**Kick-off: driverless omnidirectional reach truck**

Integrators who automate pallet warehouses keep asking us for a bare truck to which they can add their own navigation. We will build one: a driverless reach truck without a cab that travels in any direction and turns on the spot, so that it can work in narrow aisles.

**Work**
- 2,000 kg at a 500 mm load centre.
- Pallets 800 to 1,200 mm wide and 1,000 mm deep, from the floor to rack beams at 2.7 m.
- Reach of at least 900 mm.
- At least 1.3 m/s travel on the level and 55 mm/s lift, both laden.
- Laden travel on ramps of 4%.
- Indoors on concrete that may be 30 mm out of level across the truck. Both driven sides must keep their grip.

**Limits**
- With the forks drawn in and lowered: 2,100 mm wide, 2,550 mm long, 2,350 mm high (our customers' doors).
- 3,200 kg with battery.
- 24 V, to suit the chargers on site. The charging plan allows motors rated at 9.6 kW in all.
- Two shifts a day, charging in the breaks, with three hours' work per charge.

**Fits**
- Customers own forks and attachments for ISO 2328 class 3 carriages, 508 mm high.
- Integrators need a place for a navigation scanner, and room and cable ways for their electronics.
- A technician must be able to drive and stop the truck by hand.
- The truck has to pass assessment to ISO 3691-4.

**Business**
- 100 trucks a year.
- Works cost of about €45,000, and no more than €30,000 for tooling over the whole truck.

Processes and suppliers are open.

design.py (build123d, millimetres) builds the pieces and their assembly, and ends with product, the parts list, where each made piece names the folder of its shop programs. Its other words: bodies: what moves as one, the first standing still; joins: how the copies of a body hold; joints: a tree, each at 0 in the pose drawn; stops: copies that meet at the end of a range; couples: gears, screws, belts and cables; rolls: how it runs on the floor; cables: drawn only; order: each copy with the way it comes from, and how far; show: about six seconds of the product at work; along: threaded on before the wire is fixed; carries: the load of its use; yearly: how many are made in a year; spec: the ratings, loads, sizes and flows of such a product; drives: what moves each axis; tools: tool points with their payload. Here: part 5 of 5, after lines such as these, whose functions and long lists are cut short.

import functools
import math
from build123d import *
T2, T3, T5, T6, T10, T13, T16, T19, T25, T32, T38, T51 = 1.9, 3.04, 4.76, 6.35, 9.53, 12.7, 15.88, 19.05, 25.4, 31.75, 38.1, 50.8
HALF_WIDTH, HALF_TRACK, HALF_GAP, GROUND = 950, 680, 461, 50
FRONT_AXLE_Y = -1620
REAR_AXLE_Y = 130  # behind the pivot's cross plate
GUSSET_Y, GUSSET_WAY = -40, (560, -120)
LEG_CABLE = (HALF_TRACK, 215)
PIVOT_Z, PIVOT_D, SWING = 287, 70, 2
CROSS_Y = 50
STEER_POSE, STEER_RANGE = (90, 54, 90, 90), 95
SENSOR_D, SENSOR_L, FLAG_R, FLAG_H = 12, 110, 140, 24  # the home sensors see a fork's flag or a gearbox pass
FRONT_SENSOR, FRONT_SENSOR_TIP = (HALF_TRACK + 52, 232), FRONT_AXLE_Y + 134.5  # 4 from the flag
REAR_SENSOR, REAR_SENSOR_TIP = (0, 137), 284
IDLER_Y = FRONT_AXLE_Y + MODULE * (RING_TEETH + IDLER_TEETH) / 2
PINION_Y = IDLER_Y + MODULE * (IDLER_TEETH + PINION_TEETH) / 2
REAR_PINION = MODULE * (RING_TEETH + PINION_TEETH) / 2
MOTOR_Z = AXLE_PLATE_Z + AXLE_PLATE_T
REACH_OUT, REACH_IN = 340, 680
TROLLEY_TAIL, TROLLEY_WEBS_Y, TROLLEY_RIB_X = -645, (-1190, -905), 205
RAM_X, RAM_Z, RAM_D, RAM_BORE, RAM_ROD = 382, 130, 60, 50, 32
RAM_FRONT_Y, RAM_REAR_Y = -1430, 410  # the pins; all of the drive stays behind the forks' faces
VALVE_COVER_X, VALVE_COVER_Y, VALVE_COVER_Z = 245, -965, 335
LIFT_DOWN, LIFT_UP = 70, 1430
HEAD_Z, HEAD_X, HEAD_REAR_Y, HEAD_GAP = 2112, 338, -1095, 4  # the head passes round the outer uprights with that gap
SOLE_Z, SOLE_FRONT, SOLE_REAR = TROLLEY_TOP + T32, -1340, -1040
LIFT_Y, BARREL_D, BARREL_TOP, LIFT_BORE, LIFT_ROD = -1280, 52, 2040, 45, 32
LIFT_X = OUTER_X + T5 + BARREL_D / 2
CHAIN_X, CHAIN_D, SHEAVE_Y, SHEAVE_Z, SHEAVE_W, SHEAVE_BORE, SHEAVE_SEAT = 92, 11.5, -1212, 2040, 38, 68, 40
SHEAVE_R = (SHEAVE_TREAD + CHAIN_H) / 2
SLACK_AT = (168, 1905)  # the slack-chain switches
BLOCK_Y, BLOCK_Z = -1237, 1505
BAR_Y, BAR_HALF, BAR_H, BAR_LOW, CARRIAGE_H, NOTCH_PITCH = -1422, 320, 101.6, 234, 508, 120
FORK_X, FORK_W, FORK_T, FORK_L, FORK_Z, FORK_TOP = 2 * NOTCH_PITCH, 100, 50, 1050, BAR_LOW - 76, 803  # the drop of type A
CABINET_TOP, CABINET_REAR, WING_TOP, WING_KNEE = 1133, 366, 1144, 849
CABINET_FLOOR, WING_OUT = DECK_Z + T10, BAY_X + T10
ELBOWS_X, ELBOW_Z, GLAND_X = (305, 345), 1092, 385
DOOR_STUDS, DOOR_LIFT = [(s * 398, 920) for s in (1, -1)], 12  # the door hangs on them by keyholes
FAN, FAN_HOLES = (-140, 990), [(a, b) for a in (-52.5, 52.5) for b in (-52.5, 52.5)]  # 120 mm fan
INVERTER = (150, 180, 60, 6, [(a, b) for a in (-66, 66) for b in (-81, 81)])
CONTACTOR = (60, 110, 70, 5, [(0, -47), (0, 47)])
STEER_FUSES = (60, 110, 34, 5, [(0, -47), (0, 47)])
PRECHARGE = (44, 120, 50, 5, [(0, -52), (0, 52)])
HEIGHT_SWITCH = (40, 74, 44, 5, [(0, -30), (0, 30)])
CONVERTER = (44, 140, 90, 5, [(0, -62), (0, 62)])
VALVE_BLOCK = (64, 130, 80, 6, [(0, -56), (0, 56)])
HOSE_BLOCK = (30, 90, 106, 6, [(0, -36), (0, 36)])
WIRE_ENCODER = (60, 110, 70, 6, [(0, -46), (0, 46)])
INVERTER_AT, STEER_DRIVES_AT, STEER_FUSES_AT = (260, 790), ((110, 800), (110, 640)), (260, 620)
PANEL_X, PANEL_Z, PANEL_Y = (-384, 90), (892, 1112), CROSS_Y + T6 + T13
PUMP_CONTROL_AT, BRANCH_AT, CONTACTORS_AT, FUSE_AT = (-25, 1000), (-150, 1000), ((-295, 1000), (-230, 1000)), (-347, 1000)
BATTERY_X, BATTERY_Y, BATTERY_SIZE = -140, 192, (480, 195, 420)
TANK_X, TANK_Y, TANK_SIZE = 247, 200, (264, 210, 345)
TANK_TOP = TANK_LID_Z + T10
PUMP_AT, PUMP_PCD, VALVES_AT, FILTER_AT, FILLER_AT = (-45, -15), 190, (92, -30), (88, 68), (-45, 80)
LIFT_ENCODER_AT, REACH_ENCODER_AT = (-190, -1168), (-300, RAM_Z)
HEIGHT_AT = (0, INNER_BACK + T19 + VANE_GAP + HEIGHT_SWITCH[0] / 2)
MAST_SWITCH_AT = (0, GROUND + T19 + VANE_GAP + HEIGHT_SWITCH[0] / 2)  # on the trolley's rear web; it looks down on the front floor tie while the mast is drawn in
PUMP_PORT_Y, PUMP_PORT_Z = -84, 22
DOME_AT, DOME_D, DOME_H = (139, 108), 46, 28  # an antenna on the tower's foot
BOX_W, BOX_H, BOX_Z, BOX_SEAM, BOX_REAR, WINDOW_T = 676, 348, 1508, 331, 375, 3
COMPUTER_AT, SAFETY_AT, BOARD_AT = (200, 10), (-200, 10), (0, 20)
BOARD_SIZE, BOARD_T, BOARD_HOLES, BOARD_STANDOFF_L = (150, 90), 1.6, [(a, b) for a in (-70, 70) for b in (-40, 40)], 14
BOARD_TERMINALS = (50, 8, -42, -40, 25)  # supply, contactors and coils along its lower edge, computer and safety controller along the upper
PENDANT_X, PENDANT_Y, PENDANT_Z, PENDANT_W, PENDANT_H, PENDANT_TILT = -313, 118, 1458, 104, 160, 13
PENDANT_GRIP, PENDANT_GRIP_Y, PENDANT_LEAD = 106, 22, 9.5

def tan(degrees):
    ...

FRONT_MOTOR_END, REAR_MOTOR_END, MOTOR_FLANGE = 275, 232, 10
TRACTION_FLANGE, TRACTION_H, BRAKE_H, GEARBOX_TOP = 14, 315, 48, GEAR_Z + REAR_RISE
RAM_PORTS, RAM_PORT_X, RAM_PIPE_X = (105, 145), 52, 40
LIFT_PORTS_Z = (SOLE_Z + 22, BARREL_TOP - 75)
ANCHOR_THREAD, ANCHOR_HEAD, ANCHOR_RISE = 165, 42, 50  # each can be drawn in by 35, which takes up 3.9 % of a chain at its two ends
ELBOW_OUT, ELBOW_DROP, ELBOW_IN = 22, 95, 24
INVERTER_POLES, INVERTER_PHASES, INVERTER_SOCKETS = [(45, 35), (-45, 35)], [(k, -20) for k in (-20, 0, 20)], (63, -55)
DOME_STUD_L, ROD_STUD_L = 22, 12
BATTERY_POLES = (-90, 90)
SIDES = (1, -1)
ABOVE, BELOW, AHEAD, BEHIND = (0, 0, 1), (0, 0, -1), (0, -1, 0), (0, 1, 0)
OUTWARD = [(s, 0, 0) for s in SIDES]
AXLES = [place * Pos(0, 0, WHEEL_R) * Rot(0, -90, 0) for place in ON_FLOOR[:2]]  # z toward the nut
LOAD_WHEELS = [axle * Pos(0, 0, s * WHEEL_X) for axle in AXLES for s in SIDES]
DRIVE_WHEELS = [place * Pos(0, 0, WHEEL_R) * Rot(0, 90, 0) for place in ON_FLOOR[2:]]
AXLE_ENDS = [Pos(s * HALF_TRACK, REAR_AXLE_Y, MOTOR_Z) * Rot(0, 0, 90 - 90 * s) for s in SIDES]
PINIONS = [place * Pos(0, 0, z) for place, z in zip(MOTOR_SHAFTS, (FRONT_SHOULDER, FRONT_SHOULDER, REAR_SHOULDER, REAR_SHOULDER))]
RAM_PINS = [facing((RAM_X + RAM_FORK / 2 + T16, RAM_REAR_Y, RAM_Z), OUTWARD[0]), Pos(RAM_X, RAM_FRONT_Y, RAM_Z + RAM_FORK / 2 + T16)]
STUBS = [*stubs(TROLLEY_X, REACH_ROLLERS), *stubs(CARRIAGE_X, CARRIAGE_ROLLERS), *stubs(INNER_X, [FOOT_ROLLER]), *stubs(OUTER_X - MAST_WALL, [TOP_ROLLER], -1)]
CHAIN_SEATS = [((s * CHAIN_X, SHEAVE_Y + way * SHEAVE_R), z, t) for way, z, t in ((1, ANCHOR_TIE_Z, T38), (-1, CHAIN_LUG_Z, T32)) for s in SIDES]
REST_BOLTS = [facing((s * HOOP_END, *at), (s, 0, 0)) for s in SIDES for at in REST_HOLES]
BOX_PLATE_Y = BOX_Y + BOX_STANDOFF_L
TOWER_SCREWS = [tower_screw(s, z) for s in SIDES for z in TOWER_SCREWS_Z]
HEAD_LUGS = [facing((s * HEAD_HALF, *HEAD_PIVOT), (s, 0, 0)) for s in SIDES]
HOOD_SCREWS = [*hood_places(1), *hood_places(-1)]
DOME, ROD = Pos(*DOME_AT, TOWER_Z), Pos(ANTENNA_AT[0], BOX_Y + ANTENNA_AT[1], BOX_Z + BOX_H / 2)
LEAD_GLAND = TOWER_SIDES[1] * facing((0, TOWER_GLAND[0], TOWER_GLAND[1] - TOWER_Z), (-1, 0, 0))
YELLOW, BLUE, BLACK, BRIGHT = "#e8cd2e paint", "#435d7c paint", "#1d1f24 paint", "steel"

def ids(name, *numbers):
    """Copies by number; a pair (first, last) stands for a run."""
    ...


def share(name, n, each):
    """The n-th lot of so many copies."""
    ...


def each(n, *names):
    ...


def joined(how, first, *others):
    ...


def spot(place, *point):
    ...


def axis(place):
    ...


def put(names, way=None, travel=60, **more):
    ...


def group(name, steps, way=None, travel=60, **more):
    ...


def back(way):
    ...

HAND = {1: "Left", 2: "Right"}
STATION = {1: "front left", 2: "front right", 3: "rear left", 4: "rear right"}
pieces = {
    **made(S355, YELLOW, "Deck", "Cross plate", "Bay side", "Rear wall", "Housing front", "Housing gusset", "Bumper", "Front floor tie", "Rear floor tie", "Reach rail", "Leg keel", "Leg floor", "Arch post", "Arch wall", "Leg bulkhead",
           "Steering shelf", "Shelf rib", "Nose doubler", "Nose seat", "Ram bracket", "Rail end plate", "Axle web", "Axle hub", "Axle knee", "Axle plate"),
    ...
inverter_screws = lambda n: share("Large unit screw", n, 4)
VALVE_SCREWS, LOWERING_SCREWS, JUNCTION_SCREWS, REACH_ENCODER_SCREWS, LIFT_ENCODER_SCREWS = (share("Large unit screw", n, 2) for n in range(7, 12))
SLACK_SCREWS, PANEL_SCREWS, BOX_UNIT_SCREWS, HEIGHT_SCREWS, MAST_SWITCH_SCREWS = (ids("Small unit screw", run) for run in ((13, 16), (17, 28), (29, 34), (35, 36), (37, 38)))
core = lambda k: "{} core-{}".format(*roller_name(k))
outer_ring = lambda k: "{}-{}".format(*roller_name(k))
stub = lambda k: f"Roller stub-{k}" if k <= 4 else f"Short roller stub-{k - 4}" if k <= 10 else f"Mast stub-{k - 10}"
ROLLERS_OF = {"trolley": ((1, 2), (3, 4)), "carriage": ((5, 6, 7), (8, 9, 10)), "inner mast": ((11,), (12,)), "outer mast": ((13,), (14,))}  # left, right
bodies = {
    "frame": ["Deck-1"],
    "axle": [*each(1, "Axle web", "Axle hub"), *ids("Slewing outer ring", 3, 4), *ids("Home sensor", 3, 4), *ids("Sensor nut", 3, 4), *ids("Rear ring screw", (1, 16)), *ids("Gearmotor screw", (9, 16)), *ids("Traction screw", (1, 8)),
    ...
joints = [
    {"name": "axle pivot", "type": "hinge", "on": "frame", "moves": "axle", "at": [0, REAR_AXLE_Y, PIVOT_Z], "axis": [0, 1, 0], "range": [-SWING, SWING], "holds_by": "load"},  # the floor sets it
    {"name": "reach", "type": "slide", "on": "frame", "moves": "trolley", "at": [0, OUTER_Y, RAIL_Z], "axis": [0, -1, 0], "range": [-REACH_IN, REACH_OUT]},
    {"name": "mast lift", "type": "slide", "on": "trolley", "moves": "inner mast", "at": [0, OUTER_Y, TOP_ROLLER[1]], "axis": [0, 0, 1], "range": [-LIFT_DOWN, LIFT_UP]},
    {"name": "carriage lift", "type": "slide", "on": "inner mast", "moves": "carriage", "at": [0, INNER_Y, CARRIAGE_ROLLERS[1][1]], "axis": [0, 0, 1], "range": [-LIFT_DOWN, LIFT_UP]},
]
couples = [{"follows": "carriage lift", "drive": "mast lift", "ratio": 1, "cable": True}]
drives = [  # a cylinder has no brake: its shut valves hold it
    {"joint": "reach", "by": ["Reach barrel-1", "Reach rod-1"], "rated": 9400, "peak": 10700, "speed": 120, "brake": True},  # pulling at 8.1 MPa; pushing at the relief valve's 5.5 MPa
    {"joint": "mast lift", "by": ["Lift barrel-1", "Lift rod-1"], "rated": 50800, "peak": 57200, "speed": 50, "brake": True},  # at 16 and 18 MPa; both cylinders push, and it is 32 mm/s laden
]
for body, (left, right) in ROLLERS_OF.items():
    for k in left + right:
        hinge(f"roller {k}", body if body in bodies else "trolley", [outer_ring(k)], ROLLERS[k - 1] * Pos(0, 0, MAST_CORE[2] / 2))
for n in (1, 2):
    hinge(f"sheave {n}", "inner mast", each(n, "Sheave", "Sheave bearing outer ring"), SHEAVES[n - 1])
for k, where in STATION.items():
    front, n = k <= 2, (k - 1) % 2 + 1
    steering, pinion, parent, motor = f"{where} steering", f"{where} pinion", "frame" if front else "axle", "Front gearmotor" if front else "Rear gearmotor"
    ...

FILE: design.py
# Welds are MAG fillets; the tank's are tested for leaks. The stubs' have legs of 8 on the trolley and 6 elsewhere.
# Mast sole and gussets, horns, inner feet, nose seats, axle knees and carriage ends are bevelled and welded through; the gussets' toes are ground, and the welds of nose seats and carriage ends dressed flush.
# Screws in the running gear, mast and carriage are set with thread locker; those in the tank's lid with thread sealant.
joins = [
    *joined("weld", "Deck-1", *ids("Cross plate", 1, 2), *ids("Bay side", 1, 2), "Rear wall-1"),
    *joined("weld", "Bumper-1", "Rear wall-1", "Left housing wall-1", "Right housing wall-1"),
    *joined("weld", "Front floor tie-1", *ids("Leg keel", 1, 2), *ids("Leg floor", 1, 2), *ids("Housing front", 1, 2)),
    ["Rear floor tie-1", "Rear wall-1", "weld"],
    *joined("weld", "Axle web-1", "Axle hub-1", *ids("Axle knee", 1, 2), *ids("Axle plate", 1, 2)),
    *joined("press", "Axle hub-1", *ids("Pivot bush", 1, 2)),
    *joined("weld", "Trolley deck-1", *ids("Trolley side", 1, 2), *ids("Trolley web", 1, 2)),
    *joined("weld", "Trolley side-1", *ids("Ram lug", 1, 2)),
    ["Top tie-1", "Anchor tie-1", "weld"],
    *joined("weld", "Head yoke-1", "Mast head-1", "Carriage stop-1"),
    ["Inner tie-1", "Height vane-1", "weld"],
    ["Mast cover-1", "Mast cover cap-1", "weld"],
    ["Chain lug-1", "Carriage plate-1", "weld"],
    ["Blind grommet-1", "Carriage plate-1", "press"],
    ["Box grommet-1", "Control box-1", "press"], ["Head grommet-1", "Head base-1", "press"], ["Lid gasket-1", "Box lid-1", "glue"],
    *joined("weld", "Backrest hoop-1", "Backrest rail-1", "Backrest stay-1", *ids("Backrest bar", (1, 5)), *ids("Backrest leg", 1, 2)),
    *joined("weld", "Backrest rail-1", *ids("Backrest bar", (1, 5)), *ids("Backrest leg", 1, 2)),
    ["Backrest stay-1", "Backrest leg-2", "weld"],
    *joined("weld", "Cabinet shell-1", "Cabinet floor-1", *ids("Wing", 1, 2), *ids("Panel rail", 1, 2)),
    *joined("weld", "Tank wall-1", "Tank base-1", "Tank lid-1"),
    *joined("weld", "Tank rear wall-1", "Tank base-1", "Tank lid-1", "Tank wall-1", *ids("Tank boss", 1, 2)),
    *joined("weld", "Tower back-1", *each(1, "Tower foot", "Left tower side", "Right tower side", "Head base")),
    *joined("weld", "Head cover-1", *ids("Head lug", 1, 2)),
    *joined("press", "Control box-1", *ids("Plate standoff", (1, 4))),
    *joined("press", "Box plate-1", *ids("Board standoff", (1, 4))),
    *joined("press", "Mast cover-1", *ids("Clip nut", (1, 3))),
    *joined("weld", "Cabinet shell-1", *ids("Tower pad", 1, 2)),
    ["Tower grommet-1", "Cabinet shell-1", "snap"], ["Way grommet-1", "Tower back-1", "snap"],
    ["Pendant-1", "Pendant holder-1", "rests"],
]
for n, hand in HAND.items():  # the mast stubs' inner welds fill their holes, and are dressed flush
    for body, carrier in zip(ROLLERS_OF, (f"Trolley side-{n}", f"Carriage cheek-{n}", f"{hand} inner foot-1", f"{hand} mast horn-1")):
        joins += [join for k in ROLLERS_OF[body][n - 1] for join in ([stub(k), carrier, "weld"], [stub(k), core(k), "press"])]
for w in range(1, 5):
    joins += joined("press", f"Wheel hub-{w}", f"Load tyre band-{w}", *share("Wheel bearing outer ring", w, 2))

for n, hand in HAND.items():
    skin, wall, outer, foot, tower = (f"{hand} {name}-1" for name in ("leg skin", "housing wall", "outer upright", "inner foot", "tower side"))
    joins += [
        *joined("weld", f"Bay side-{n}", *ids("Cross plate", 1, 2), "Rear wall-1", *each(n, "Housing front", "Housing gusset")),
        *joined("weld", wall, "Rear wall-1", *each(n, "Housing front", "Housing gusset")),
        *joined("weld", skin, f"{hand} nose-1", *each(n, "Reach rail", "Leg floor", "Housing front"), *share("Arch post", n, 2), *ids("Leg bulkhead", n, n + 2)),
        *joined("weld", f"Reach rail-{n}", f"{hand} nose-1", f"Arch post-{2 * n}", *each(n, "Leg keel", "Housing front", "Housing gusset")),
        *joined("weld", f"Leg floor-{n}", f"Leg keel-{n}", *share("Arch post", n, 2)),
        *joined("weld", f"Nose doubler-{n}", f"Nose seat-{n}", *share("Shelf rib", n, 2)), *joined("weld", f"Steering shelf-{n}", *share("Shelf rib", n, 2)),
        [*each(n, "Axle plate", "Axle knee"), "weld"],
        *joined("weld", f"Ram bracket-{n}", "Rear wall-1", "Bumper-1"),
        *joined("weld", f"Trolley rib-{n}", "Trolley deck-1", *ids("Trolley web", 1, 2)),
        [*each(n, "Fork crown", "Gear dowel"), "press"], [f"Drive gearbox-{n}", f"Gear dowel-{n + 2}", "press"],
        *joined("weld", f"Fork crown-{n}", f"Home flag-{n}", *share("Fork cheek", n, 2)),
        *joined("weld", f"Trolley side-{n}", *ids("Trolley web", 1, 2)),
        *joined("weld", outer, "Mast sole-1", "Anchor tie-1", *each(n, "Mast gusset", "Middle tie cheek", "Top tie cheek", "Barrel pad")),
        *joined("weld", f"{hand} mast horn-1", outer, f"Top tie cheek-{n}"),
        [f"Mast gusset-{n}", "Mast sole-1", "weld"], [f"Middle tie cheek-{n}", "Middle tie-1", "weld"], [f"Top tie cheek-{n}", "Top tie-1", "weld"],
        *joined("weld", f"Inner upright-{n}", foot, "Mast head-1", "Head yoke-1", "Inner tie-2"), [foot, "Inner tie-1", "weld"],
        *joined("weld", "Mast head-1", *each(n, "Head cheek", "Sheave hanger")),
        *joined("weld", f"Sheave hanger-{n}", f"Sheave stub-{n}", "Head yoke-1"),
        *joined("weld", f"Carriage cheek-{n}", *each(1, "Upper fork bar", "Lower fork bar", "Carriage plate", "Carriage tie", "Chain lug")),
        *joined("weld", f"Carriage end-{n}", *each(1, "Upper fork bar", "Lower fork bar")),
        *joined("weld", f"Wing-{n}", "Cabinet floor-1", f"Door post-{n}", *share("Lug", n, 3)),
        *joined("weld", tower, "Tower foot-1", "Head base-1", *share("Lug", n + 2, 3)),
        [f"Head side-{n}", "Head base-1", "weld"],
        [*each(n, "Idler", "Idler bush"), "press"], [*each(n, "Drive rim", "Drive tyre band"), "press"], [*each(n, "Sheave", "Sheave bearing outer ring"), "press"],
        [*each(n, "Sheave stub", "Sheave bearing inner ring"), "press"], [*each(n, "Nose seat", "Seat plug"), "press"], [*each(n, "Ram pin", "Ram clip"), "snap"],
        [*each(n, "Idler pin", "Idler clip"), "snap"], [*each(n, "Sheave stub", "Sheave clip"), "snap"], [*each(n, "Wing", "Wing edge guard"), "snap"],
        [*each(n, "Saddle clamp", "Lift barrel"), "clamp"], [f"Fork pin-{n}", "Upper fork bar-1", "rests"],
    ]


# ---------------------------------------------------------------- order of assembly

def leg_steps(n):
    hand, inward = HAND[n], back(OUTWARD[n - 1])
    return group(f"leg {n}", [put(f"{hand} leg skin-1"), put(f"Leg bulkhead-{n}", BEHIND, 850), put(f"Leg bulkhead-{n + 2}", BEHIND, 450), put(f"Leg floor-{n}", inward, 350), put(f"Reach rail-{n}", inward, 80),
                              put(f"Leg keel-{n}", inward, 80), put(share("Arch post", n, 2), AHEAD, 400), put(f"{hand} nose-1", AHEAD, 150)], AHEAD, 320)


def carrier_steps(n):
    """The ring's recess, the shelf's face and both its bores are cut in one set-up once the carrier is welded; then it takes the idler, and is lifted into the leg."""
    weldment = [put(f"Nose doubler-{n}"), put(f"Nose seat-{n}", ABOVE, 30), put(share("Shelf rib", n, 2), BELOW), put(f"Steering shelf-{n}", BELOW)]
    idler = [put(f"Idler pin-{n}"), *group(f"bushed idler {n}", [put(f"Idler-{n}"), put(f"Idler bush-{n}", ABOVE, 30)], ABOVE, 40), put(f"Idler clip-{n}", ABOVE, 15)]
    steps = [*weldment, *group(f"idler {n}", idler, path=[[0, 0, 10.3], [0, FRONT_AXLE_Y - IDLER_Y, 0], [0, 0, -80]]), put(f"Idler washer-{n}", BELOW, 20), put(f"Idler screw-{n}", BELOW, 40)]
    return [*group(f"steering carrier {n}", steps, BELOW, 320), put(share("Carrier screw", n, 6), ABOVE, 35)]


def pinion_steps(k, motor):
    n, out = (k - 1) % 2 + 1, axis(PINIONS[k - 1])
    return [put(each(n, motor, f"{motor} shaft")), *(put(f"{name}-{k}", out, 40) for name in ("Pinion", "Pinion washer", "Pinion screw"))]


def slewing_steps(k):
    return [put(f"Gear dowel-{k}", ABOVE, 20), put(f"Ring gear-{k}", ABOVE, 90), put(each(k, "Slewing inner ring", "Slewing outer ring"), ABOVE), put(share("Gear screw", k, 6), ABOVE, 70)]


def sensor_steps(k, way):
    return [put(f"Home sensor-{k}", way, 120), put(f"Sensor nut-{k}", way, 80)]


def load_wheel_steps(w):
    out, (first, second) = axis(LOAD_WHEELS[w - 1]), (each(b, "Wheel bearing inner ring", "Wheel bearing outer ring") for b in (2 * w - 1, 2 * w))
    return group(f"load wheel {w}", [put(f"Wheel hub-{w}"), put(each(w, "Load tyre", "Load tyre band"), out, 80), put(first, out, 40), put(f"Wheel spacer-{w + (w > 2)}", back(out), 70), put(second, back(out), 40)], BELOW, 250)


def front_station_steps(n):
    """Wheels, spacer and shim go into the fork on a short dummy arbor, which the axle pushes out."""
    out = axis(AXLES[n - 1])
    fork = [put(f"Fork crown-{n}"), put([*share("Fork cheek", n, 2), f"Home flag-{n}"], BELOW), *load_wheel_steps(2 * n - 1), *load_wheel_steps(2 * n), put([f"Wheel shim-{n}", f"Wheel spacer-{3 * n}"], BELOW, 200),
            put(f"Wheel axle-{n}", back(out), 240), put(f"Axle sleeve-{n}", out, 45), put(f"Axle nut-{n}", out, 30), *slewing_steps(n)]
    return [*carrier_steps(n), *group(f"front steering drive {n}", pinion_steps(n, "Front gearmotor"), BELOW, 280), put(share("Gearmotor screw", n, 4), BELOW, 220),
            put(f"Arch wall-{n}", BELOW, 220), put(share("Arch screw", n, 4), AHEAD, 30), *sensor_steps(n, AHEAD),
            *group(f"front station {n}", fork, BELOW, 350), put(share("Front ring screw", n, 8), ABOVE, 40), put(f"Seat plug-{n}", ABOVE, 20),
            put(f"Belly cover-{n}", BELOW, 20), put(share("Belly screw", n, 4), BELOW, 20), put(f"Leg hatch-{n}", OUTWARD[n - 1], 20), put(share("Hatch screw", n, 4), OUTWARD[n - 1], 25)]


def rear_station_steps(n):
    out = axis(DRIVE_WHEELS[n - 1])
    unit_steps = [put(each(n, "Drive gearbox", "Gearbox input", "Gearbox countershaft", "Gearbox hub")), *group(f"drive wheel {n}", [put(f"Drive rim-{n}"), put(each(n, "Drive tyre", "Drive tyre band"), out, 110)], out, 150),
                  put(share("Wheel bolt", n, 5), out, 90), *slewing_steps(n + 2)]
    return [*group(f"rear station {n}", unit_steps, BELOW, 380), put(share("Rear ring screw", n, 8), ABOVE, 65), put(f"Traction coupling-{n}", ABOVE, 90),
            put(each(n, "Traction motor", "Traction rotor", "Traction brake"), ABOVE, 300), put(share("Traction screw", n, 4), ABOVE, 45),
            *group(f"rear steering drive {n}", pinion_steps(n + 2, "Rear gearmotor"), ABOVE, 250), put(share("Gearmotor screw", n + 2, 4), ABOVE, 35), *sensor_steps(n + 2, ABOVE)]


def roller_steps(body):
    sides = [(side, axis(STUBS[side[0] - 1])) for side in ROLLERS_OF[body]]
    return [*(put(map(stub, side), way, 25) for side, way in sides), *(put([core(k), outer_ring(k)], way, 35) for side, way in sides for k in side)]


def anchor_steps(k):
    upper, lower, lock = share("Anchor nut", k, 3)
    return [*group(f"anchor {k}", [put(f"Chain anchor-{k}"), put(upper, BELOW, 140)], ABOVE, 130), put(lower, BELOW, 90), put(lock, BELOW, 90)]


def inner_upright_steps(n):
    """The foot is clamped in line on a bar that fills both channels while it is tacked."""
    return group(f"inner upright {n}", [put(f"Inner upright-{n}"), put(f"{HAND[n]} inner foot-1", BELOW)], AHEAD, 130)


def axle_end_steps(n):
    """Faced, recessed and bored as a weldment, before it joins the web."""
    return group(f"axle end {n}", [put(f"Axle plate-{n}"), put(f"Axle knee-{n}", BELOW)], OUTWARD[n - 1])


def ram_pin_steps(k):
    out = axis(RAM_PINS[k - 1])
    return [put(f"Ram pin-{k}", out, 70), put(f"Ram clip-{k}", back(out), 15)]


def jack_steps(n):
    """Run up tight against the upright's foot once the mast bolts are tight, and locked."""
    return group(f"jack {n}", [put(f"Jack bolt-{n}"), put(f"Jack nut-{n}", AHEAD, 70)], path=[[0, 60, 0], [0, 0, -80]])


def sideways(name, travel=60, inward=False):
    return [put(f"{name}-{n}", back(way) if inward else way, travel) for n, way in enumerate(OUTWARD, 1)]


def screws(name, places, first=1, travel=25):
    return [put(f"{name}-{k}", axis(place), travel) for k, place in enumerate(places, first)]


UNDER_FLANGE = [[0, 60, 0], [0, 0, -100], [0, 300, 0]]
THROUGH_NOTCH = [[0, 0, 1730], [0, -300, 0]]  # the inner mast's foot rollers enter under the top rollers, where the horns have no front flange
pivot_box_steps = [put("Deck-1"), put(ids("Cross plate", 1, 2), BELOW)]  # 824 long: the pivot's holes are bored in line before the frame grows round it
frame_steps = [*group("pivot box", pivot_box_steps), *sideways("Bay side"), put("Rear wall-1", BEHIND), put(ids("Housing front", 1, 2), AHEAD), *sideways("Housing gusset", 520),
               put("Left housing wall-1", OUTWARD[0], 100), put("Right housing wall-1", OUTWARD[1], 100), put("Bumper-1", BEHIND, 250), put(ids("Ram bracket", 1, 2), BEHIND, 80), *leg_steps(1), *leg_steps(2),
               put(each(1, "Front floor tie", "Rear floor tie"), BELOW)]
axle_steps = [put("Axle web-1"), put("Axle hub-1", AHEAD, 90), *axle_end_steps(1), *axle_end_steps(2), put("Pivot bush-1", AHEAD, 45), put("Pivot bush-2", BEHIND, 45)]
trolley_steps = [put("Trolley deck-1"), put(ids("Trolley web", 1, 2), BELOW), put(ids("Trolley rib", 1, 2), BELOW, 170), *sideways("Trolley side"), put(ids("Ram lug", 1, 2), AHEAD, 130), *roller_steps("trolley"),
                 put("Lowering valve-1", ABOVE), put(LOWERING_SCREWS, ABOVE, 20), put("Valve cover-1", ABOVE, 80), put(ids("Valve cover screw", (1, 4)), ABOVE, 20),
                 put("Mast switch-1", BEHIND), put(MAST_SWITCH_SCREWS, BEHIND, 20)]
backrest_steps = [put("Backrest hoop-1"), put("Backrest rail-1", AHEAD), put(ids("Backrest bar", (1, 5)), AHEAD), put(ids("Backrest leg", 1, 2), BEHIND, 80), put("Backrest stay-1", AHEAD)]
carriage_steps = [put("Carriage plate-1"), put("Chain lug-1", BEHIND), *sideways("Carriage cheek"), put(each(1, "Carriage tie", "Upper fork bar", "Lower fork bar"), AHEAD), *sideways("Carriage end"),
                  *roller_steps("carriage"), put(["Blind grommet-1", *ids("Carriage screw", 1, 2)], AHEAD, 20), *anchor_steps(3), *anchor_steps(4)]
inner_steps = [put("Mast head-1"), put(ids("Sheave hanger", 1, 2), BELOW), *sideways("Sheave stub", 35, inward=True), *sideways("Head cheek"), put("Head yoke-1", AHEAD), put("Carriage stop-1", AHEAD),
               *inner_upright_steps(1), *inner_upright_steps(2), put(ids("Inner tie", 1, 2), BEHIND), put("Height vane-1", BEHIND), *roller_steps("inner mast"),
               *(step for n in (1, 2) for step in (*group(f"sheave {n}", [put(f"Sheave-{n}"), put(each(n, "Sheave bearing inner ring", "Sheave bearing outer ring"), back(OUTWARD[n - 1]), 45)], back(OUTWARD[n - 1]), 50),
                                                   put(f"Sheave clip-{n}", back(OUTWARD[n - 1]), 15), put(f"Chain keeper-{n}", back(OUTWARD[n - 1]), 70))),
               *group("carriage", carriage_steps, BELOW, 1000)]
mast_steps = [put("Mast sole-1"), put(each(1, "Left outer upright", "Right outer upright"), AHEAD, 140), put(each(1, "Left mast horn", "Right mast horn"), ABOVE),
              put([*ids("Mast gusset", 1, 2), *ids("Middle tie cheek", 1, 2), *ids("Top tie cheek", 1, 2), "Anchor tie-1"], BEHIND, 200),
              put(each(1, "Middle tie", "Top tie"), BEHIND), *roller_steps("outer mast"), *anchor_steps(1), *anchor_steps(2),
              put(ids("Slack switch", 1, 2), AHEAD), put(SLACK_SCREWS, AHEAD, 20), put("Wire encoder-2", ABOVE), put(LIFT_ENCODER_SCREWS, ABOVE, 20),
              *(step for n, way in enumerate(OUTWARD, 1) for step in (put(f"Barrel pad-{n}", way), put(each(n, "Lift barrel", "Lift rod"), way, 120), put(f"Barrel foot screw-{n}", BELOW),
                                                                        put(f"Saddle clamp-{n}", way), put(share("Saddle screw", n, 2), way, 20))),
              put("Hose block-1", OUTWARD[0]), put(JUNCTION_SCREWS, OUTWARD[0], 20), *group("inner mast", inner_steps, path=THROUGH_NOTCH), put(ids("Rod screw", 1, 2), ABOVE, 80),
              put("Height switch-1", BEHIND, 160), put(HEIGHT_SCREWS, ABOVE, 20)]
tank_steps = [put("Tank base-1"), put("Tank wall-1", ABOVE), put("Tank rear wall-1", ABOVE, 360), put(ids("Tank boss", 1, 2), BEHIND, 20), put("Tank lid-1", ABOVE), put(each(1, "Drain plug", "Sight glass"), BEHIND, 20),
              put(each(1, "Pump motor", "Gear pump"), ABOVE, 350), put(ids("Pump screw", (1, 4)), ABOVE, 30),
              put("Valve block-1", ABOVE), put(VALVE_SCREWS, ABOVE, 20), put(each(1, "Return filter", "Filler cap"), ABOVE, 250)]
panel_steps = [put("Controller plate-1"), put(["Inverter-3", *ids("Contactor", 1, 2), *each(1, "Main fuse", "Branch fuses", "Converter", "Precharge unit")], BEHIND, 100), put([*inverter_screws(3), *PANEL_SCREWS], BEHIND, 100)]
cabinet_steps = [put("Cabinet shell-1"), put(ids("Tower pad", 1, 2), path=[[0, 0, -80], [0, 320, 0]]), put(ids("Panel rail", 1, 2), path=UNDER_FLANGE), put("Cabinet floor-1", BEHIND, 330), *sideways("Wing"), put(ids("Door post", 1, 2), BEHIND),
                 *(put(share("Lug", n, 3), way) for n, way in enumerate(OUTWARD, 1)), put([*ids("Hose elbow", 1, 2), "Cable gland-1"], AHEAD, 35),
                 put(ids("Elbow nut", 1, 2), path=UNDER_FLANGE), *sideways("Wing edge guard", 20),
                 *(step for n, way in enumerate(OUTWARD, 1) for step in (put([*each(n, "Inverter", "Steering fuses"), *share("Steering drive", n, 2)], way),
                                                                          put([*inverter_screws(n), *share("Small unit screw", n, 4), *share("Small unit screw", n + 4, 2)], way, 20)))]
tower_steps = [put("Tower foot-1"), put("Tower back-1", ABOVE),
               *(step for n, hand in HAND.items() for step in (put(f"{hand} tower side-1", OUTWARD[n - 1]), put(share("Lug", n + 2, 3), AHEAD))),
               put("Head base-1", ABOVE), put("Head grommet-1", ABOVE, 15), *sideways("Head side"), put("Lead gland-1", axis(LEAD_GLAND), 20)]
box_steps = [put("Control box-1"), put("Box grommet-1", OUTWARD[0], 15), put("Rod antenna-1", ABOVE, 20), put("Antenna nut-2", BELOW, 20),
             put(ids("Plate standoff", (1, 4)), AHEAD, 25), put("Box window-1", AHEAD), put(ids("Window spacer", (1, 10)), AHEAD, 10), put("Box bezel-1", AHEAD), put(ids("Box post", (1, 4)), BEHIND, 130), put(ids("Bezel screw", (1, 4)), AHEAD, 30),
             put("Pendant holder-1", AHEAD), put(ids("Holder screw", 1, 2), AHEAD, 30), put(ids("Holder nut", 1, 2), BEHIND, 20)]
box_plate_steps = [put("Box plate-1"), put(ids("Board standoff", (1, 4)), AHEAD, 15), put(each(1, "Vehicle computer", "Safety controller", "Interface board"), BEHIND),
                   put([*BOX_UNIT_SCREWS, *ids("Board screw", (1, 4))], BEHIND, 20),
                   put(ids("Integrator post", (1, 4)), BEHIND, 90), put(ids("Integrator post screw", (1, 4)), AHEAD, 30)]

order = [
    *frame_steps, *front_station_steps(1), *front_station_steps(2), put("Wire encoder-1", AHEAD, 600), put(REACH_ENCODER_SCREWS, AHEAD, 600),
    *group("axle", axle_steps, BELOW, 420), put(ids("Pivot shim", 1, 2), BELOW, 340), put("Pivot pin-1", AHEAD, 170), put("Pivot cap-1", AHEAD, 20), put(ids("Cap screw", (1, 8)), AHEAD, 35), put("Grease nipple-1", AHEAD, 30), put(ids("Blanking bolt", 1, 2), AHEAD, 40),
    *rear_station_steps(1), *rear_station_steps(2),
    put(each(1, "Reach barrel", "Reach rod"), AHEAD, 2200), *ram_pin_steps(1),
    *group("trolley", trolley_steps, AHEAD, 1100), *ram_pin_steps(2),
    put(ids("Rail end plate", 1, 2), AHEAD), put(ids("End plate bolt", (1, 8)), AHEAD, 30),
    *group("mast", mast_steps, ABOVE, 300), *(put(share("Mast bolt", n, 4), path=[[0, 0, 120], [700 * s, 0, 0]]) for n, s in enumerate(SIDES, 1)), *jack_steps(1), *jack_steps(2),
    *group("mast cover", [put("Mast cover-1"), put("Mast cover cap-1", ABOVE), put(ids("Clip nut", (1, 3)), BEHIND, 10)], OUTWARD[0], 130), put(ids("Cover clip", (1, 3)), path=[[8, 0, 0], [0, -40, 0]]), put(ids("Clip screw", (1, 6)), AHEAD, 25),
    *group("cabinet", cabinet_steps, ABOVE, 400), put(ids("Cabinet washer", 1, 2), ABOVE, 30), put([*ids("Cabinet bolt", 1, 2), *ids("Sill screw", 1, 2)], ABOVE, 30), put(ids("Door stud", 1, 2), BEHIND, 15),
    *group("controller panel", panel_steps, path=UNDER_FLANGE), put(ids("Plate screw", (1, 4)), BEHIND, 320),
    *group("power pack", tank_steps, BEHIND, 300), put("Battery-1", BEHIND, 300), put(ids("Floor bolt", (1, 4)), ABOVE, 30),
    *group("tower", tower_steps, ABOVE), put(ids("Tower bolt", (1, 4)), ABOVE, 30), put("Tower grommet-1", ABOVE, 25), put("Dome antenna-1", ABOVE, 30), put("Antenna nut-1", path=[[0, 0, -45], [0, 300, 0]]),
    *group("control box", box_steps, BEHIND), put(ids("Box screw", (1, 4)), BEHIND, 25), put("Way grommet-1", BEHIND, 25), *group("box plate", box_plate_steps, BEHIND, 170), put(ids("Box plate screw", (1, 4)), BEHIND, 20),
    put("Integrator plate-1", BEHIND), put(ids("Integrator plate screw", (1, 4)), BEHIND, 20),
    *group("box lid", [put("Box lid-1"), put("Lid gasket-1", AHEAD)], BEHIND), put(ids("Lid screw", (1, 4)), BEHIND, 20), put("Tower cover-1", AHEAD), *screws("Tower screw", TOWER_SCREWS),
    *group("head cover", [put("Head cover-1"), *sideways("Head lug")], ABOVE, 120), *screws("Head washer", HEAD_LUGS), *screws("Head screw", HEAD_LUGS),
    put([*each(1, "Pendant", "Pendant face", "Pendant boot", "Stop button", "Stop collar"), *ids("Pendant key", (1, 5))], path=[[0, -4, 16], [0, -120, 0]]),
    *(put(f"Fork-{n}", path=[[-s * FORK_X, 0, 0], [0, 0, 15.5], [0, -100, 0]]) for n, s in enumerate(SIDES, 1)), put(ids("Fork pin", 1, 2), ABOVE, 90),
    *group("backrest", backrest_steps, ABOVE, 300), *screws("Backrest washer", REST_BOLTS), *screws("Backrest bolt", REST_BOLTS, travel=30),
    *group("door", [put("Door-1"), put("Fan-1", AHEAD), put("Fan guard-1", AHEAD), put(ids("Fan screw", (1, 4)), BEHIND, 40), put(ids("Fan nut", (1, 4)), AHEAD, 15),
                    put(ids("Door handle", 1, 2), BEHIND), put(ids("Handle screw", (1, 4)), AHEAD, 20)], path=[[0, 0, DOOR_LIFT], [0, 60, 0]]), put(ids("Door screw", (1, 6)), BEHIND, 20),
    *(put(f"{hand} hood-1", OUTWARD[n - 1], 560) for n, hand in HAND.items()), *screws("Hood washer", HOOD_SCREWS), *screws("Hood screw", HOOD_SCREWS),
]


# ---------------------------------------------------------------- cables, hoses and chains

UNDER_TOP = CABINET_TOP - 21


def lead(d, finish, *stretches):
    """A stretch is a body and the corners along which the lead is tied to it; from one stretch to the next it hangs free."""
    through = []
    for body, *corners in stretches:
        spots = [Vector(c) for c in corners]
        ways = [(b - a).normalized() for a, b in zip(spots, spots[1:])]
        marks = [(spots[0], ways[0])]
        for corner, before, after in zip(spots[1:], ways, ways[1:]):
            setback = 3.5 * d * tan(before.get_angle(after) / 2)
            marks += [(corner - before * setback, before), (corner + after * setback, after)]
        through += [[body, [round(v, 1) for v in point], [round(v, 3) for v in way]] for point, way in (*marks, (spots[-1], ways[-1]))]
    return {"d": d, "finish": finish, "through": through}


def fixed(d, finish, *corners):
    return lead(d, finish, ("frame", *corners))


def chain(x):
    """Half the width of a leaf chain, ISO 4347 LH1044 of 97 kN, from the outer mast over the sheave to the carriage."""
    rear, front = SHEAVE_Y + SHEAVE_R, SHEAVE_Y - SHEAVE_R
    start, end = (z + t + ANCHOR_RISE + ANCHOR_HEAD for _, z, t in CHAIN_SEATS[::2])
    return {"d": CHAIN_D, "finish": "blackened steel", "through": [
        ["trolley", [x, rear, start], ABOVE], ["inner mast", [x, rear, SHEAVE_Z], ABOVE], ["inner mast", [x, SHEAVE_Y, SHEAVE_Z + SHEAVE_R], AHEAD],
        ["inner mast", [x, front, SHEAVE_Z], BELOW], ["carriage", [x, front, end], BELOW]]}


def loop(d, x, block_x, port_x, *start):
    """From the cabinet's front to the hose block; it hangs slack enough for the whole reach."""
    middle = (x + block_x) / 2
    return lead(d, RUBBER, ("frame", *start, (x, 14, 900), (middle, -84, 736), (middle, -130, 690)),
                ("trolley", (block_x, -1060, 1010), (block_x, -1183, 1212), (port_x, BLOCK_Y, 1390), (port_x, BLOCK_Y, BLOCK_Z - 28)))


def side_cables(s):
    """What lies under one hood, and runs on into the leg."""
    at = lambda *points: [(s * x, y, z) for x, y, z in points]
    inverter_face, drive_x, terminal_top = WING_OUT + INVERTER[2], WING_OUT + 22, MOTOR_Z + 308
    brake_top, gearmotor_x = MOTOR_Z + TRACTION_H + BRAKE_H + 14, HALF_TRACK + REAR_PINION
    plus_y, fuse_x, (fuse_y, fuse_z) = INVERTER_AT[0] + s * PLUS[0], WING_OUT + STEER_FUSES[2], STEER_FUSES_AT
    (sensor_x, sensor_z), encoder_y, encoder_z = FRONT_SENSOR, PINION_Y + FRONT_MOTOR_END - 15, REAR_MOTOR_END - 12
    sensor_top = REAR_SENSOR_TIP + SENSOR_L - MOTOR_Z
    return [
        *(lead(10, ORANGE, ("frame", *at(*((inverter_face + out, INVERTER_AT[0] + a, INVERTER_AT[1] + b) for out in (0, 15 + a / 2)))),
               ("axle", *at(*((575 + a / 2, REAR_AXLE_Y + a, terminal_top + up) for up in (15, 0))))) for a, b in INVERTER_PHASES),
        lead(7, GREY, ("frame", *at((inverter_face, 305, 735), (600, 305, 735), (650, 250, 810))), ("axle", *at((HALF_TRACK, REAR_AXLE_Y, brake_top + 15), (HALF_TRACK, REAR_AXLE_Y, brake_top)))),
        fixed(8, RED, *at((inverter_face, plus_y, 817), (514, plus_y, 812), (514, fuse_y, fuse_z + 24), (fuse_x, fuse_y, fuse_z + 24))),
        fixed(6, RED, *at((fuse_x - 6, fuse_y - 15, fuse_z - 34), (fuse_x - 6, fuse_y - 15, 552), (drive_x, 110, 552), (drive_x, 110, 592))),
        fixed(6, RED, *at((fuse_x - 6, fuse_y + 15, fuse_z - 34), (fuse_x - 6, fuse_y + 15, 538), (470, 170, 538), (470, 170, 720), (drive_x, 110, 720), (drive_x, 110, 752))),
        fixed(10, RUBBER, *at((drive_x, 185, 800), (drive_x, 150, 800))),
        fixed(10, RUBBER, *at((drive_x, 215, 717), (drive_x, 215, 640), (drive_x, 150, 640))),
        lead(10, ORANGE, ("frame", *at((drive_x, 70, 800), (drive_x, 0, 800), (600, 0, 740))),
             ("axle", *at((gearmotor_x, 70, 680), (gearmotor_x, REAR_AXLE_Y, 680), (gearmotor_x, REAR_AXLE_Y, MOTOR_Z + REAR_MOTOR_END)))),
        fixed(16, RUBBER, *at((drive_x, 70, 640), (drive_x, GUSSET_WAY[1], 640), (*GUSSET_WAY, 560), (*GUSSET_WAY, LEG_CABLE[1]), (HALF_TRACK, GUSSET_WAY[1], LEG_CABLE[1]),
                              (HALF_TRACK, PINION_Y + FRONT_MOTOR_END, LEG_CABLE[1]))),
        fixed(4, GREY, *at((sensor_x, FRONT_SENSOR_TIP + SENSOR_L, sensor_z), (sensor_x, encoder_y - 60, sensor_z), (sensor_x, encoder_y, LEG_CABLE[1]), (HALF_TRACK + 26, encoder_y, LEG_CABLE[1]))),
        lead(4, GREY, ("axle", *(spot(AXLE_ENDS[s < 0], *point) for point in ((*REAR_SENSOR, sensor_top), (*REAR_SENSOR, 55), (REAR_PINION, 75, 85), (REAR_PINION, 75, encoder_z), (REAR_PINION, 26, encoder_z))))),
    ]


def riser(x, y, z, depth, low=UNDER_TOP):
    """Corners from that depth in the box, through its way at x and z, and down the tower at x and y."""
    return (x, depth, z), (x, y, z), (x, y, low)


def to_brake(d, finish, s, y, aside, *start):
    """From the box, along under the cabinet's top at y, and through a wing to the head of a traction motor."""
    top = MOTOR_Z + TRACTION_H + BRAKE_H + 14
    return lead(d, finish, ("frame", *start, *((s * x, y, z) for x, z in ((90, UNDER_TOP), (370, UNDER_TOP), (395, 1072), (470, 1072), (470, 930), (580, 835)))),
                ("axle", *((s * (HALF_TRACK - 14), REAR_AXLE_Y + aside, top + up) for up in (15, 0))))


def to_stud(s, pole):
    y, z = INVERTER_AT[0] + s * pole[0], INVERTER_AT[1] + pole[1]
    return (s * LEAD_X, y, z), (s * (WING_OUT + INVERTER[2]), y, z)


PLUS, MINUS = INVERTER_POLES
RUBBER, RED, ORANGE, GREY, SAFE = "black rubber", "red rubber", "orange rubber", "grey rubber", "yellow rubber"
POLE_Y, POLE_Z, PLUS_X, MINUS_X = BATTERY_Y + 50, CABINET_FLOOR + BATTERY_SIZE[2] + 10, *(BATTERY_X + x for x in BATTERY_POLES)
PUMP_CONTROL_FACE, PAD_FACE, CONVERTER_FACE, PRECHARGE_FACE = (PANEL_Y + T6 + size[2] for size in (INVERTER, CONTACTOR, CONVERTER, PRECHARGE))
COIL_FACE, FUSE_X, REACH_PORTS_Y = PAD_FACE - 12, FUSE_AT[0], [RAM_REAR_Y - port for port in RAM_PORTS]
INVERTER_TOP, LEAD_X, VALVE_TOP, PUMP_TERMINAL_X = INVERTER_AT[1] + 73, WING_OUT + 108, TANK_TOP + VALVE_BLOCK[2], TANK_X + PUMP_AT[0] - 98
TERMINAL_Y, TERMINALS_LOW, TERMINALS_HIGH = BOX_PLATE_Y + BOARD_STANDOFF_L + BOARD_T + 4, *(BOX_Z + BOARD_AT[1] + z for z in (-41, 41))
SUPPLY_X, CONTACTORS_X, COILS_X, COMPUTER_X, SAFETY_X = (-x for x in BOARD_TERMINALS)
COIL_PINS = [(COILS_X - 7.62 * (k - 1.5), TERMINAL_Y, TERMINALS_LOW) for k in range(4)]  # valves, left brake, right brake, tap
PORT_Y, BLOCK_FRONT, BLOCK_TOP = LIFT_Y + 38, BLOCK_Y - HOSE_BLOCK[0] / 2, BLOCK_Z + 28

# Supply rails
#   Power, 24 V, 330 A lasting and 580 A for 10 s: battery plus, 95 mm2, 400 A fuse, copper links through two contactors in series, branch fuses, three inverters, back to battery minus.
#     Each traction inverter has 50 mm2 and a 250 A fuse, and is set to draw 190 A for 10 s and 125 A lasting, so that its peak torque ends at 60 % of top speed.
#     The pump's inverter has 50 mm2 and a 200 A fuse, and is set to 160 A; while it runs the truck only creeps.
#   Steering, 24 V, 50 A at peak and 20 A lasting each: 16 mm2 from a traction inverter's plus stud to the two 50 A fuses under its hood, then 6 mm2 to each drive; minus returns in the drive's black cable.
#   Four taps on the main fuse, 10 A and 1.5 mm2 each, lie ahead of the contactors, and are switched by the battery's main switch:
#     Key, 24 V, 3 A: the logic of all seven drives and the encoders, so that they stay awake through a stop; it goes round with the CAN cables.
#     Precharge, 2.4 A: relay and 10 ohm across both contactors; the safety controller runs it for 2 s before it closes them, and then drops it.
#     Control, isolated 24 V, 6 A: converter, interface board with its 4 A fuse, and from there computer, safety controller and the contactors' coils; the fan hangs on the converter.
#     Coils, 24 V, 5.5 A: up to the interface board, through the stop relays K3 and K4 in series, and down in three red leads to the plus of both brakes and of all four valve coils.
#       They have no other plus; the inverters only switch their minus. Each coil's plug has a suppressor, under which it drops out fast.
# Loads
#   Traction motors, 2.5 kW: inverters 1 and 2, three cores of 25 mm2 each; their brakes' minus and their speed encoders: the same inverters, one grey cable each.
#   Steering motors, 400 W, their absolute encoders and the home sensors: steering drives 1 to 4, one orange hybrid cable each; the front ones run in corrugated conduit inside the legs.
#   Pump motor, 3 kW, and its speed sensor, the valve coils' minus, both draw-wire encoders and the battery's management: inverter 3; the reach encoder's lead runs in conduit.
#   CAN: computer, inverter 3, inverters 1 and 2, steering drives. Radio: computer, one coaxial lead each to the rod antenna on the box and the dome antenna on the tower's foot.
#   Stop button and keys: pendant lead, safety controller. Each of its two channels drops two force-guided relays on the interface board: K1 or K2, and with it one contactor, and K3 or K4,
#     and with it the coils' supply. Either channel alone so cuts the drives, sets the brakes and shuts the valves, whatever the inverters do.
#     The break contacts of these four relays, of both contactors and of the precharge relay, in series, must all have closed before a new start.
#     A safety cable from the controller to inverter 3, and on with the CAN cables, takes safe torque off to all seven drives in two channels.
#   Slack-chain switches: hose block, mast cable, safety cable, safety controller; either drops both channels, and so stops the lowering.
#   Height switch: the same way, in two channels; it is on only while the forks are under 560. Safe speed: a yellow cable from each traction encoder to the safety controller.
#   Mast switch: through the height switch's terminals and on the same way, in two channels of its own; it is on only while the mast is drawn in.
#     With both switches off the truck may lift and reach, but not travel: the safety controller stops it when a drive wheel turns.
#     With the height switch off the truck is set to 0.25 m/s, and the safety controller stops it at 0.3 m/s. A stop from that speed, with the rated load at full lift,
#     bends an outer upright with 220 MPa, and sways the load with 0.13 g, where 0.19 g would lift a wheel.
# Oil: tank, pump, lift valve, pressure hose, lowering valve, both lift cylinders, 14.5 MPa laden; the reach valve and two hoses work the reach cylinder.
#   The lift valve opens only to lift, and never with the reach valve, so that the reach gets all of its relief pressure and the forks stay where they are. The pump runs only while one of the two is open.
#   On the tank's lid the lines are steel pipe. The valve block's return and the lift cylinders' leak oil run back through the filter. Clips and ties of hoses and cables are left out
cables = [
    *(chain(s * CHAIN_X + half * CHAIN_D / 2) for s in SIDES for half in SIDES),

    fixed(17, RED, (PLUS_X, POLE_Y, POLE_Z), (PLUS_X, POLE_Y, 970), (FUSE_X, 215, 970), (FUSE_X, PAD_FACE, 970)),
    *(fixed(11, "copper", (start, PAD_FACE - 6, z), (end, PAD_FACE - 6, z)) for start, end, z in ((-331, -323, 1026), (-267, -258, 981), (-202, -190, 1026))),
    fixed(13, RED, (-178, PAD_FACE, 988), (-178, 198, 1000), (-70, 198, 1035), (-70, PUMP_CONTROL_FACE, 1035)),
    fixed(13, RED, (-122, PAD_FACE, 975), (-122, 312, 975), (LEAD_X, 312, 1010), *to_stud(1, PLUS)),
    fixed(13, RED, (-150, PAD_FACE, 975), (-150, 275, 1003), (-LEAD_X, 230, 1000), *to_stud(-1, PLUS)),
    fixed(13, RUBBER, (MINUS_X, POLE_Y, POLE_Z), (MINUS_X, POLE_Y, 1035), (20, 190, 1035), (20, PUMP_CONTROL_FACE, 1035)),
    fixed(13, RUBBER, (MINUS_X + 18, POLE_Y, POLE_Z), (MINUS_X + 18, POLE_Y, 930), (60, 286, 1030), (LEAD_X, 286, 1030), *to_stud(1, MINUS)),
    fixed(13, RUBBER, (MINUS_X - 18, POLE_Y, POLE_Z), (MINUS_X - 18, POLE_Y, 1050), (-LEAD_X, 305, 1045), *to_stud(-1, MINUS)),
    *(fixed(10, ORANGE, (x, PUMP_CONTROL_FACE, 980), (x, y, 980), (60, y, 1000), (PUMP_TERMINAL_X - 10, y, 1026), (PUMP_TERMINAL_X, y, 1028)) for x, y in ((-5, 174), (-25, 190), (-45, 206))),
    *side_cables(1), *side_cables(-1),

    fixed(4, RED, (FUSE_X, PAD_FACE, 1034), (FUSE_X, 185, 1034), (-305, 185, 1083), (-305, CONVERTER_FACE, 1083)),
    fixed(4, RED, (FUSE_X, PAD_FACE, 1015), (FUSE_X, 178, 1015), (-305, 178, 945), (-80, 178, 945), (-80, PUMP_CONTROL_FACE, 945)),
    fixed(4, RED, (FUSE_X + 8, PAD_FACE, 996), (FUSE_X + 8, 163, 996), (-298, 163, 918), (-298, PRECHARGE_FACE, 918)),
    fixed(4, RED, (-226, PRECHARGE_FACE, 918), (-226, 165, 918), (-186, 165, 1026), (-186, PAD_FACE, 1026)),
    fixed(4, RUBBER, (MINUS_X, 230, POLE_Z), (MINUS_X, 230, 925), (MINUS_X, 200, 925), (-285, 200, 925), (-285, 200, 1083), (-285, CONVERTER_FACE, 1083)),
    fixed(4, GREY, (-262, CONVERTER_FACE, 1090), (-262, 340, 1080), (-240, 353, 1030), (FAN[0] - 60, 353, 1030)),
    fixed(7, GREY, (-235, CONVERTER_FACE, 1092), (-235, 200, 1092), (-14, 132, 1099), (-14, 132, 1406), (-14, TERMINAL_Y, 1406), (SUPPLY_X, TERMINAL_Y, TERMINALS_LOW)),
    fixed(6, GREY, (-215, COIL_FACE, 1005), (-215, 185, 1005), (-215, 185, 1078), (0, 160, 1082), (0, 160, 1414), (0, TERMINAL_Y, 1414), (CONTACTORS_X, TERMINAL_Y, TERMINALS_LOW)),
    fixed(4, GREY, (-245, COIL_FACE, 1005), (-245, 165, 1005), (-280, 165, 1005), (-280, COIL_FACE, 1005)),
    fixed(4, GREY, (-305, COIL_FACE, 1005), (-305, 155, 1005), (-262, 155, 918), (-262, PRECHARGE_FACE, 918)),
    fixed(6, SAFE, (-225, 280, 1460), (-225, 280, 1399), (0, 290, 1399), (0, 172, 1399), (12, 172, 1063), (12, PUMP_CONTROL_FACE, 1063)),
    fixed(5, GREY, (COMPUTER_X, TERMINAL_Y, TERMINALS_HIGH), (COMPUTER_X, TERMINAL_Y, 1590), (115, 260, 1590)),
    fixed(6, GREY, (SAFETY_X, TERMINAL_Y, TERMINALS_HIGH), (SAFETY_X, TERMINAL_Y, 1606), (-170, 260, 1606), (-170, 260, 1576)),
    fixed(4, RED, COIL_PINS[3], *riser(7, 141, 1412, TERMINAL_Y), (-100, 141, UNDER_TOP), (-180, 172, UNDER_TOP), (FUSE_X - 9, 172, UNDER_TOP), (FUSE_X - 9, 172, 1025), (FUSE_X - 9, PAD_FACE, 1025)),
    fixed(4, RED, COIL_PINS[0], *riser(21, 132, 1406, 256), (62, 128, UNDER_TOP), (62, 128, 1075), (285, 128, 1075), (290, 128, 960), (338, 128, 932), (338, 128, VALVE_TOP)),
    to_brake(4, RED, 1, 184, -12, COIL_PINS[1], *riser(21, 142, 1400, 264)),
    to_brake(4, RED, -1, 178, -12, COIL_PINS[2], *riser(7, 150, 1406, 256)),
    to_brake(5, SAFE, 1, 192, 12, (-208, 284, 1460), (-208, 284, 1435), (-208, 302, 1391), *riser(7, 163, 1391, 302)),
    to_brake(5, SAFE, -1, 192, 12, (-195, 258, 1460), (-195, 258, 1398), *riser(-21, 164, 1398, 258)),
    fixed(4, RUBBER, (185, 258, 1440), (185, 258, 1389), *riser(21, 157, 1389, 258, 1098), (*DOME_AT, 1098), spot(DOME, 0, 0, -DOME_STUD_L)),
    fixed(4, RUBBER, (150, 262, 1596), (150, 262, 1640), spot(ROD, 0, 0, -42), spot(ROD, 0, 0, -ROD_STUD_L)),
    fixed(5, GREY, (115, 272, 1475), (-145, 272, 1475)),
    fixed(7, GREY, (14, 120, 1073), (14, 126, 1126), (14, 134, 1396), (14, 270, 1396), (160, 270, 1396), (160, 270, 1440)),
    *(fixed(7, GREY, (x, PUMP_CONTROL_FACE, 1066), (x, 200, 1066), (s * 450, 200, 1066), (s * 450, 200, INVERTER_TOP)) for s, x in zip(SIDES, (-30, -80))),
    fixed(5, GREY, (-70, 120, POLE_Z - 10), (-70, 120, 927)),
    fixed(6, GREY, (50, 100, 945), (355, 92, 945), (355, 137, 945), (355, 137, VALVE_TOP)),
    fixed(4, GREY, (50, 105, 995), (115, 105, 995), (115, 170, 995), (115, 170, TANK_TOP + 196)),
    fixed(10, RUBBER, (30, PUMP_CONTROL_FACE, 945), (30, 260, 945), (200, 319, 940), (200, 319, 210), (200, 297, RAM_Z), (REACH_ENCODER_AT[0] + 38, 297, RAM_Z)),

    loop(6, GLAND_X, 360, 372, (50, 95, 1040), (GLAND_X, 95, 1040), (GLAND_X, 95, ELBOW_Z), (GLAND_X, 4, ELBOW_Z)),
    lead(6, RUBBER, ("trolley", (346, BLOCK_FRONT, 1485), (346, -1275, 1485), (346, -1275, 700), (335, -1225, 520), (310, -1200, 345), (280, -1150, 345), (LIFT_ENCODER_AT[0] + 38, -1150, 345))),
    lead(5, SAFE, ("trolley", (338, BLOCK_FRONT, 1495), (338, -1271, 1495), (338, -1271, 700), (327, -1219, 520), (302, -1196, 356), (280, -1150, 356), (60, -1138, 356), (0, -1138, 325),
                   (0, HEIGHT_AT[1] + HEIGHT_SWITCH[0] / 2, 325))),
    lead(5, SAFE, ("trolley", (-12, -849, MAST_SWITCH_AT[1] + HEIGHT_SWITCH[0] / 2), (-12, -849, 352), (-12, -1060, 352), (-12, -1090, 312), (-12, HEIGHT_AT[1] + HEIGHT_SWITCH[0] / 2, 312))),
    *(lead(4, GREY, ("trolley", (s * SLACK_AT[0], -1162, SLACK_AT[1] - 23), (s * SLACK_AT[0], -1162, z), (s * 122, -1162, z), (s * 122, -1115, z), (s * 122, -1115, z - 38), (x - 170, -1115, z - 38),
                     (x - 165, -1115, 1725), (x - 150, -1135, 1695), (x, -1205, 1645), (x, BLOCK_Y, 1590), (x, BLOCK_Y, BLOCK_TOP))) for s, x, z in zip(SIDES, (378, 366), (1796, 1790))),
    fixed(PENDANT_LEAD, RUBBER, (PENDANT_X, PENDANT_Y + PENDANT_GRIP_Y, PENDANT_Z - PENDANT_GRIP), (PENDANT_X, PENDANT_Y + PENDANT_GRIP_Y, 1282), (-272, 125, 1235), (-400, 90, 1141), (-370, 190, 1141), (-265, 150, 1141),
          spot(LEAD_GLAND, 0, 0, 55), spot(LEAD_GLAND, 0, 0, -48), (-45, 148, 1300), (-9, 148, 1335), (-9, 148, 1386), (-8, 270, 1386), (-170, 270, 1386), (-170, 270, 1460)),
    lead(1, BRIGHT, ("frame", (REACH_ENCODER_AT[0], 262, RAM_Z), (REACH_ENCODER_AT[0], 252, RAM_Z)), ("trolley", *((REACH_ENCODER_AT[0], TROLLEY_WEBS_Y[1] + T25 + y, RAM_Z) for y in (10, 0)))),
    lead(1, BRIGHT, ("trolley", *((*LIFT_ENCODER_AT, SOLE_Z + WIRE_ENCODER[2] + z) for z in (0, 10))), ("inner mast", *((*LIFT_ENCODER_AT, HEAD_Z - z) for z in (10, 0)))),

    fixed(12, BRIGHT, *((x, TANK_Y + PUMP_AT[1] + PUMP_PORT_Y, TANK_TOP + PUMP_PORT_Z) for x in (TANK_X + PUMP_AT[0] + 13, 309))),
    fixed(10, BRIGHT, (320, 198, VALVE_TOP), (320, 198, VALVE_TOP + 45), (320, 270, VALVE_TOP + 45), (320, 270, TANK_TOP + 62)),
    fixed(14, RUBBER, (318, 140, VALVE_TOP), (ELBOWS_X[0], 140, ELBOW_Z), (ELBOWS_X[0], CROSS_Y + ELBOW_IN, ELBOW_Z)),
    fixed(14, RUBBER, (350, 266, TANK_TOP + 62), (ELBOWS_X[1], 266, ELBOW_Z), (ELBOWS_X[1], CROSS_Y + ELBOW_IN, ELBOW_Z)),
    *(loop(17, x, block_x, port_x, (x, CROSS_Y - ELBOW_OUT, ELBOW_Z - ELBOW_DROP)) for x, block_x, port_x in zip(ELBOWS_X, (322, 342), (308, 341))),
    lead(14, RUBBER, ("trolley", (367, BLOCK_FRONT, 1515), (367, -1304, 1515), (365, -1302, 800), (365, -1262, 600), (342, -1200, 315), (342, -1066, 315),
                      (205, -1066, 315), (205, VALVE_COVER_Y, 300), (50, VALVE_COVER_Y, 295))),
    *(lead(12, RUBBER, ("trolley", (s * 25, VALVE_COVER_Y - 28, 304), (s * 25, -1122, 304), (s * LIFT_X, -1122, LIFT_PORTS_Z[0]), (s * LIFT_X, PORT_Y, LIFT_PORTS_Z[0]))) for s in SIDES),
    lead(10, RUBBER, ("trolley", (LIFT_X, PORT_Y, LIFT_PORTS_Z[1]), (LIFT_X, -1205, LIFT_PORTS_Z[1]), (LIFT_X, -1205, 1700), (LIFT_X, BLOCK_Y, 1600), (LIFT_X, BLOCK_Y, BLOCK_TOP))),
    lead(10, RUBBER, ("trolley", (-LIFT_X, PORT_Y, LIFT_PORTS_Z[1]), (-LIFT_X, -1205, LIFT_PORTS_Z[1]), (-LIFT_X, -1205, 1770), (-LIFT_X, -1109, 1770), (235, -1109, 1770), (250, -1115, 1715),
                      (342, -1205, 1690), (342, BLOCK_Y, 1600), (342, BLOCK_Y, BLOCK_TOP))),
    *(fixed(12, RUBBER, (355, valve_y, VALVE_TOP), (355, valve_y, top), (x, 319, top), (x, 319, 240), (x, y, RAM_Z), (RAM_X - RAM_PORT_X, y, RAM_Z))
      for valve_y, x, top, y in zip((203, 170), (285, 255), (962, 982), REACH_PORTS_Y)),
]

aligned = {f"{where} steering": 90 - STEER_POSE[k - 1] for k, where in STATION.items()}
straight = {f"{where} steering": -STEER_POSE[k - 1] for k, where in STATION.items()}

product = {
    "name": "Omnidirectional reach truck",
    "yearly": 100,
    "pieces": pieces,
    "bodies": bodies,
    "joins": joins,
    "joints": joints,
    "stops": [{"joint": "axle pivot", "at": -s * SWING, "between": ["Axle web-1", f"Bay side-{n}"]} for n, s in enumerate(SIDES, 1)]
             + [{"joint": "reach", "at": at, "between": ["Reach rod-1", "Reach barrel-1"]} for at in (-REACH_IN, REACH_OUT)]
             + [{"joint": "mast lift", "at": at, "between": ["Lift rod-1", "Lift barrel-1"]} for at in (-LIFT_DOWN, LIFT_UP)],
    "couples": couples,
    "drives": drives,
    "tools": [{"on": "Fork-1", "at": [0, BAR_Y - FORK_T - 500, FORK_Z + FORK_T], "payload_kg": 2000}],
    "rolls": {"along": [1, 0, 0], "wheels": [["rear left wheel", "Drive tyre-1"], ["rear right wheel", "Drive tyre-2"], ["load wheel 1", "Load tyre-1"], ["load wheel 2", "Load tyre-2"]]},
    "carries": [{"on": ["Fork-1", "Fork-2"], "newtons": 19600}],
    "cables": cables,
    "order": order,
    "show": [
        {"move": {**aligned, "reach": -REACH_IN}, "seconds": 1},
        {"move": {"roll": 600}, "seconds": 1},
        {"move": {**straight, "mast lift": 900}, "seconds": 1.3},
        {"move": {"reach": REACH_OUT}, "seconds": 1},
        {"move": {"mast lift": 1000}, "seconds": 0.4},
        {"move": {"reach": -REACH_IN}, "seconds": 0.9},
        {"move": {"mast lift": 150}, "seconds": 0.9},
    ],
    "spec": {"grams": 2900000, "size": [2 * HALF_WIDTH, None, None], "volts": 24, "watts": 9600,
             "work": [{"drive": "mast lift", "by": "fluid", "out": "carriage lift", "travel": LIFT_DOWN + LIFT_UP, "newtons": 19600, "rated": 50800}]},
}
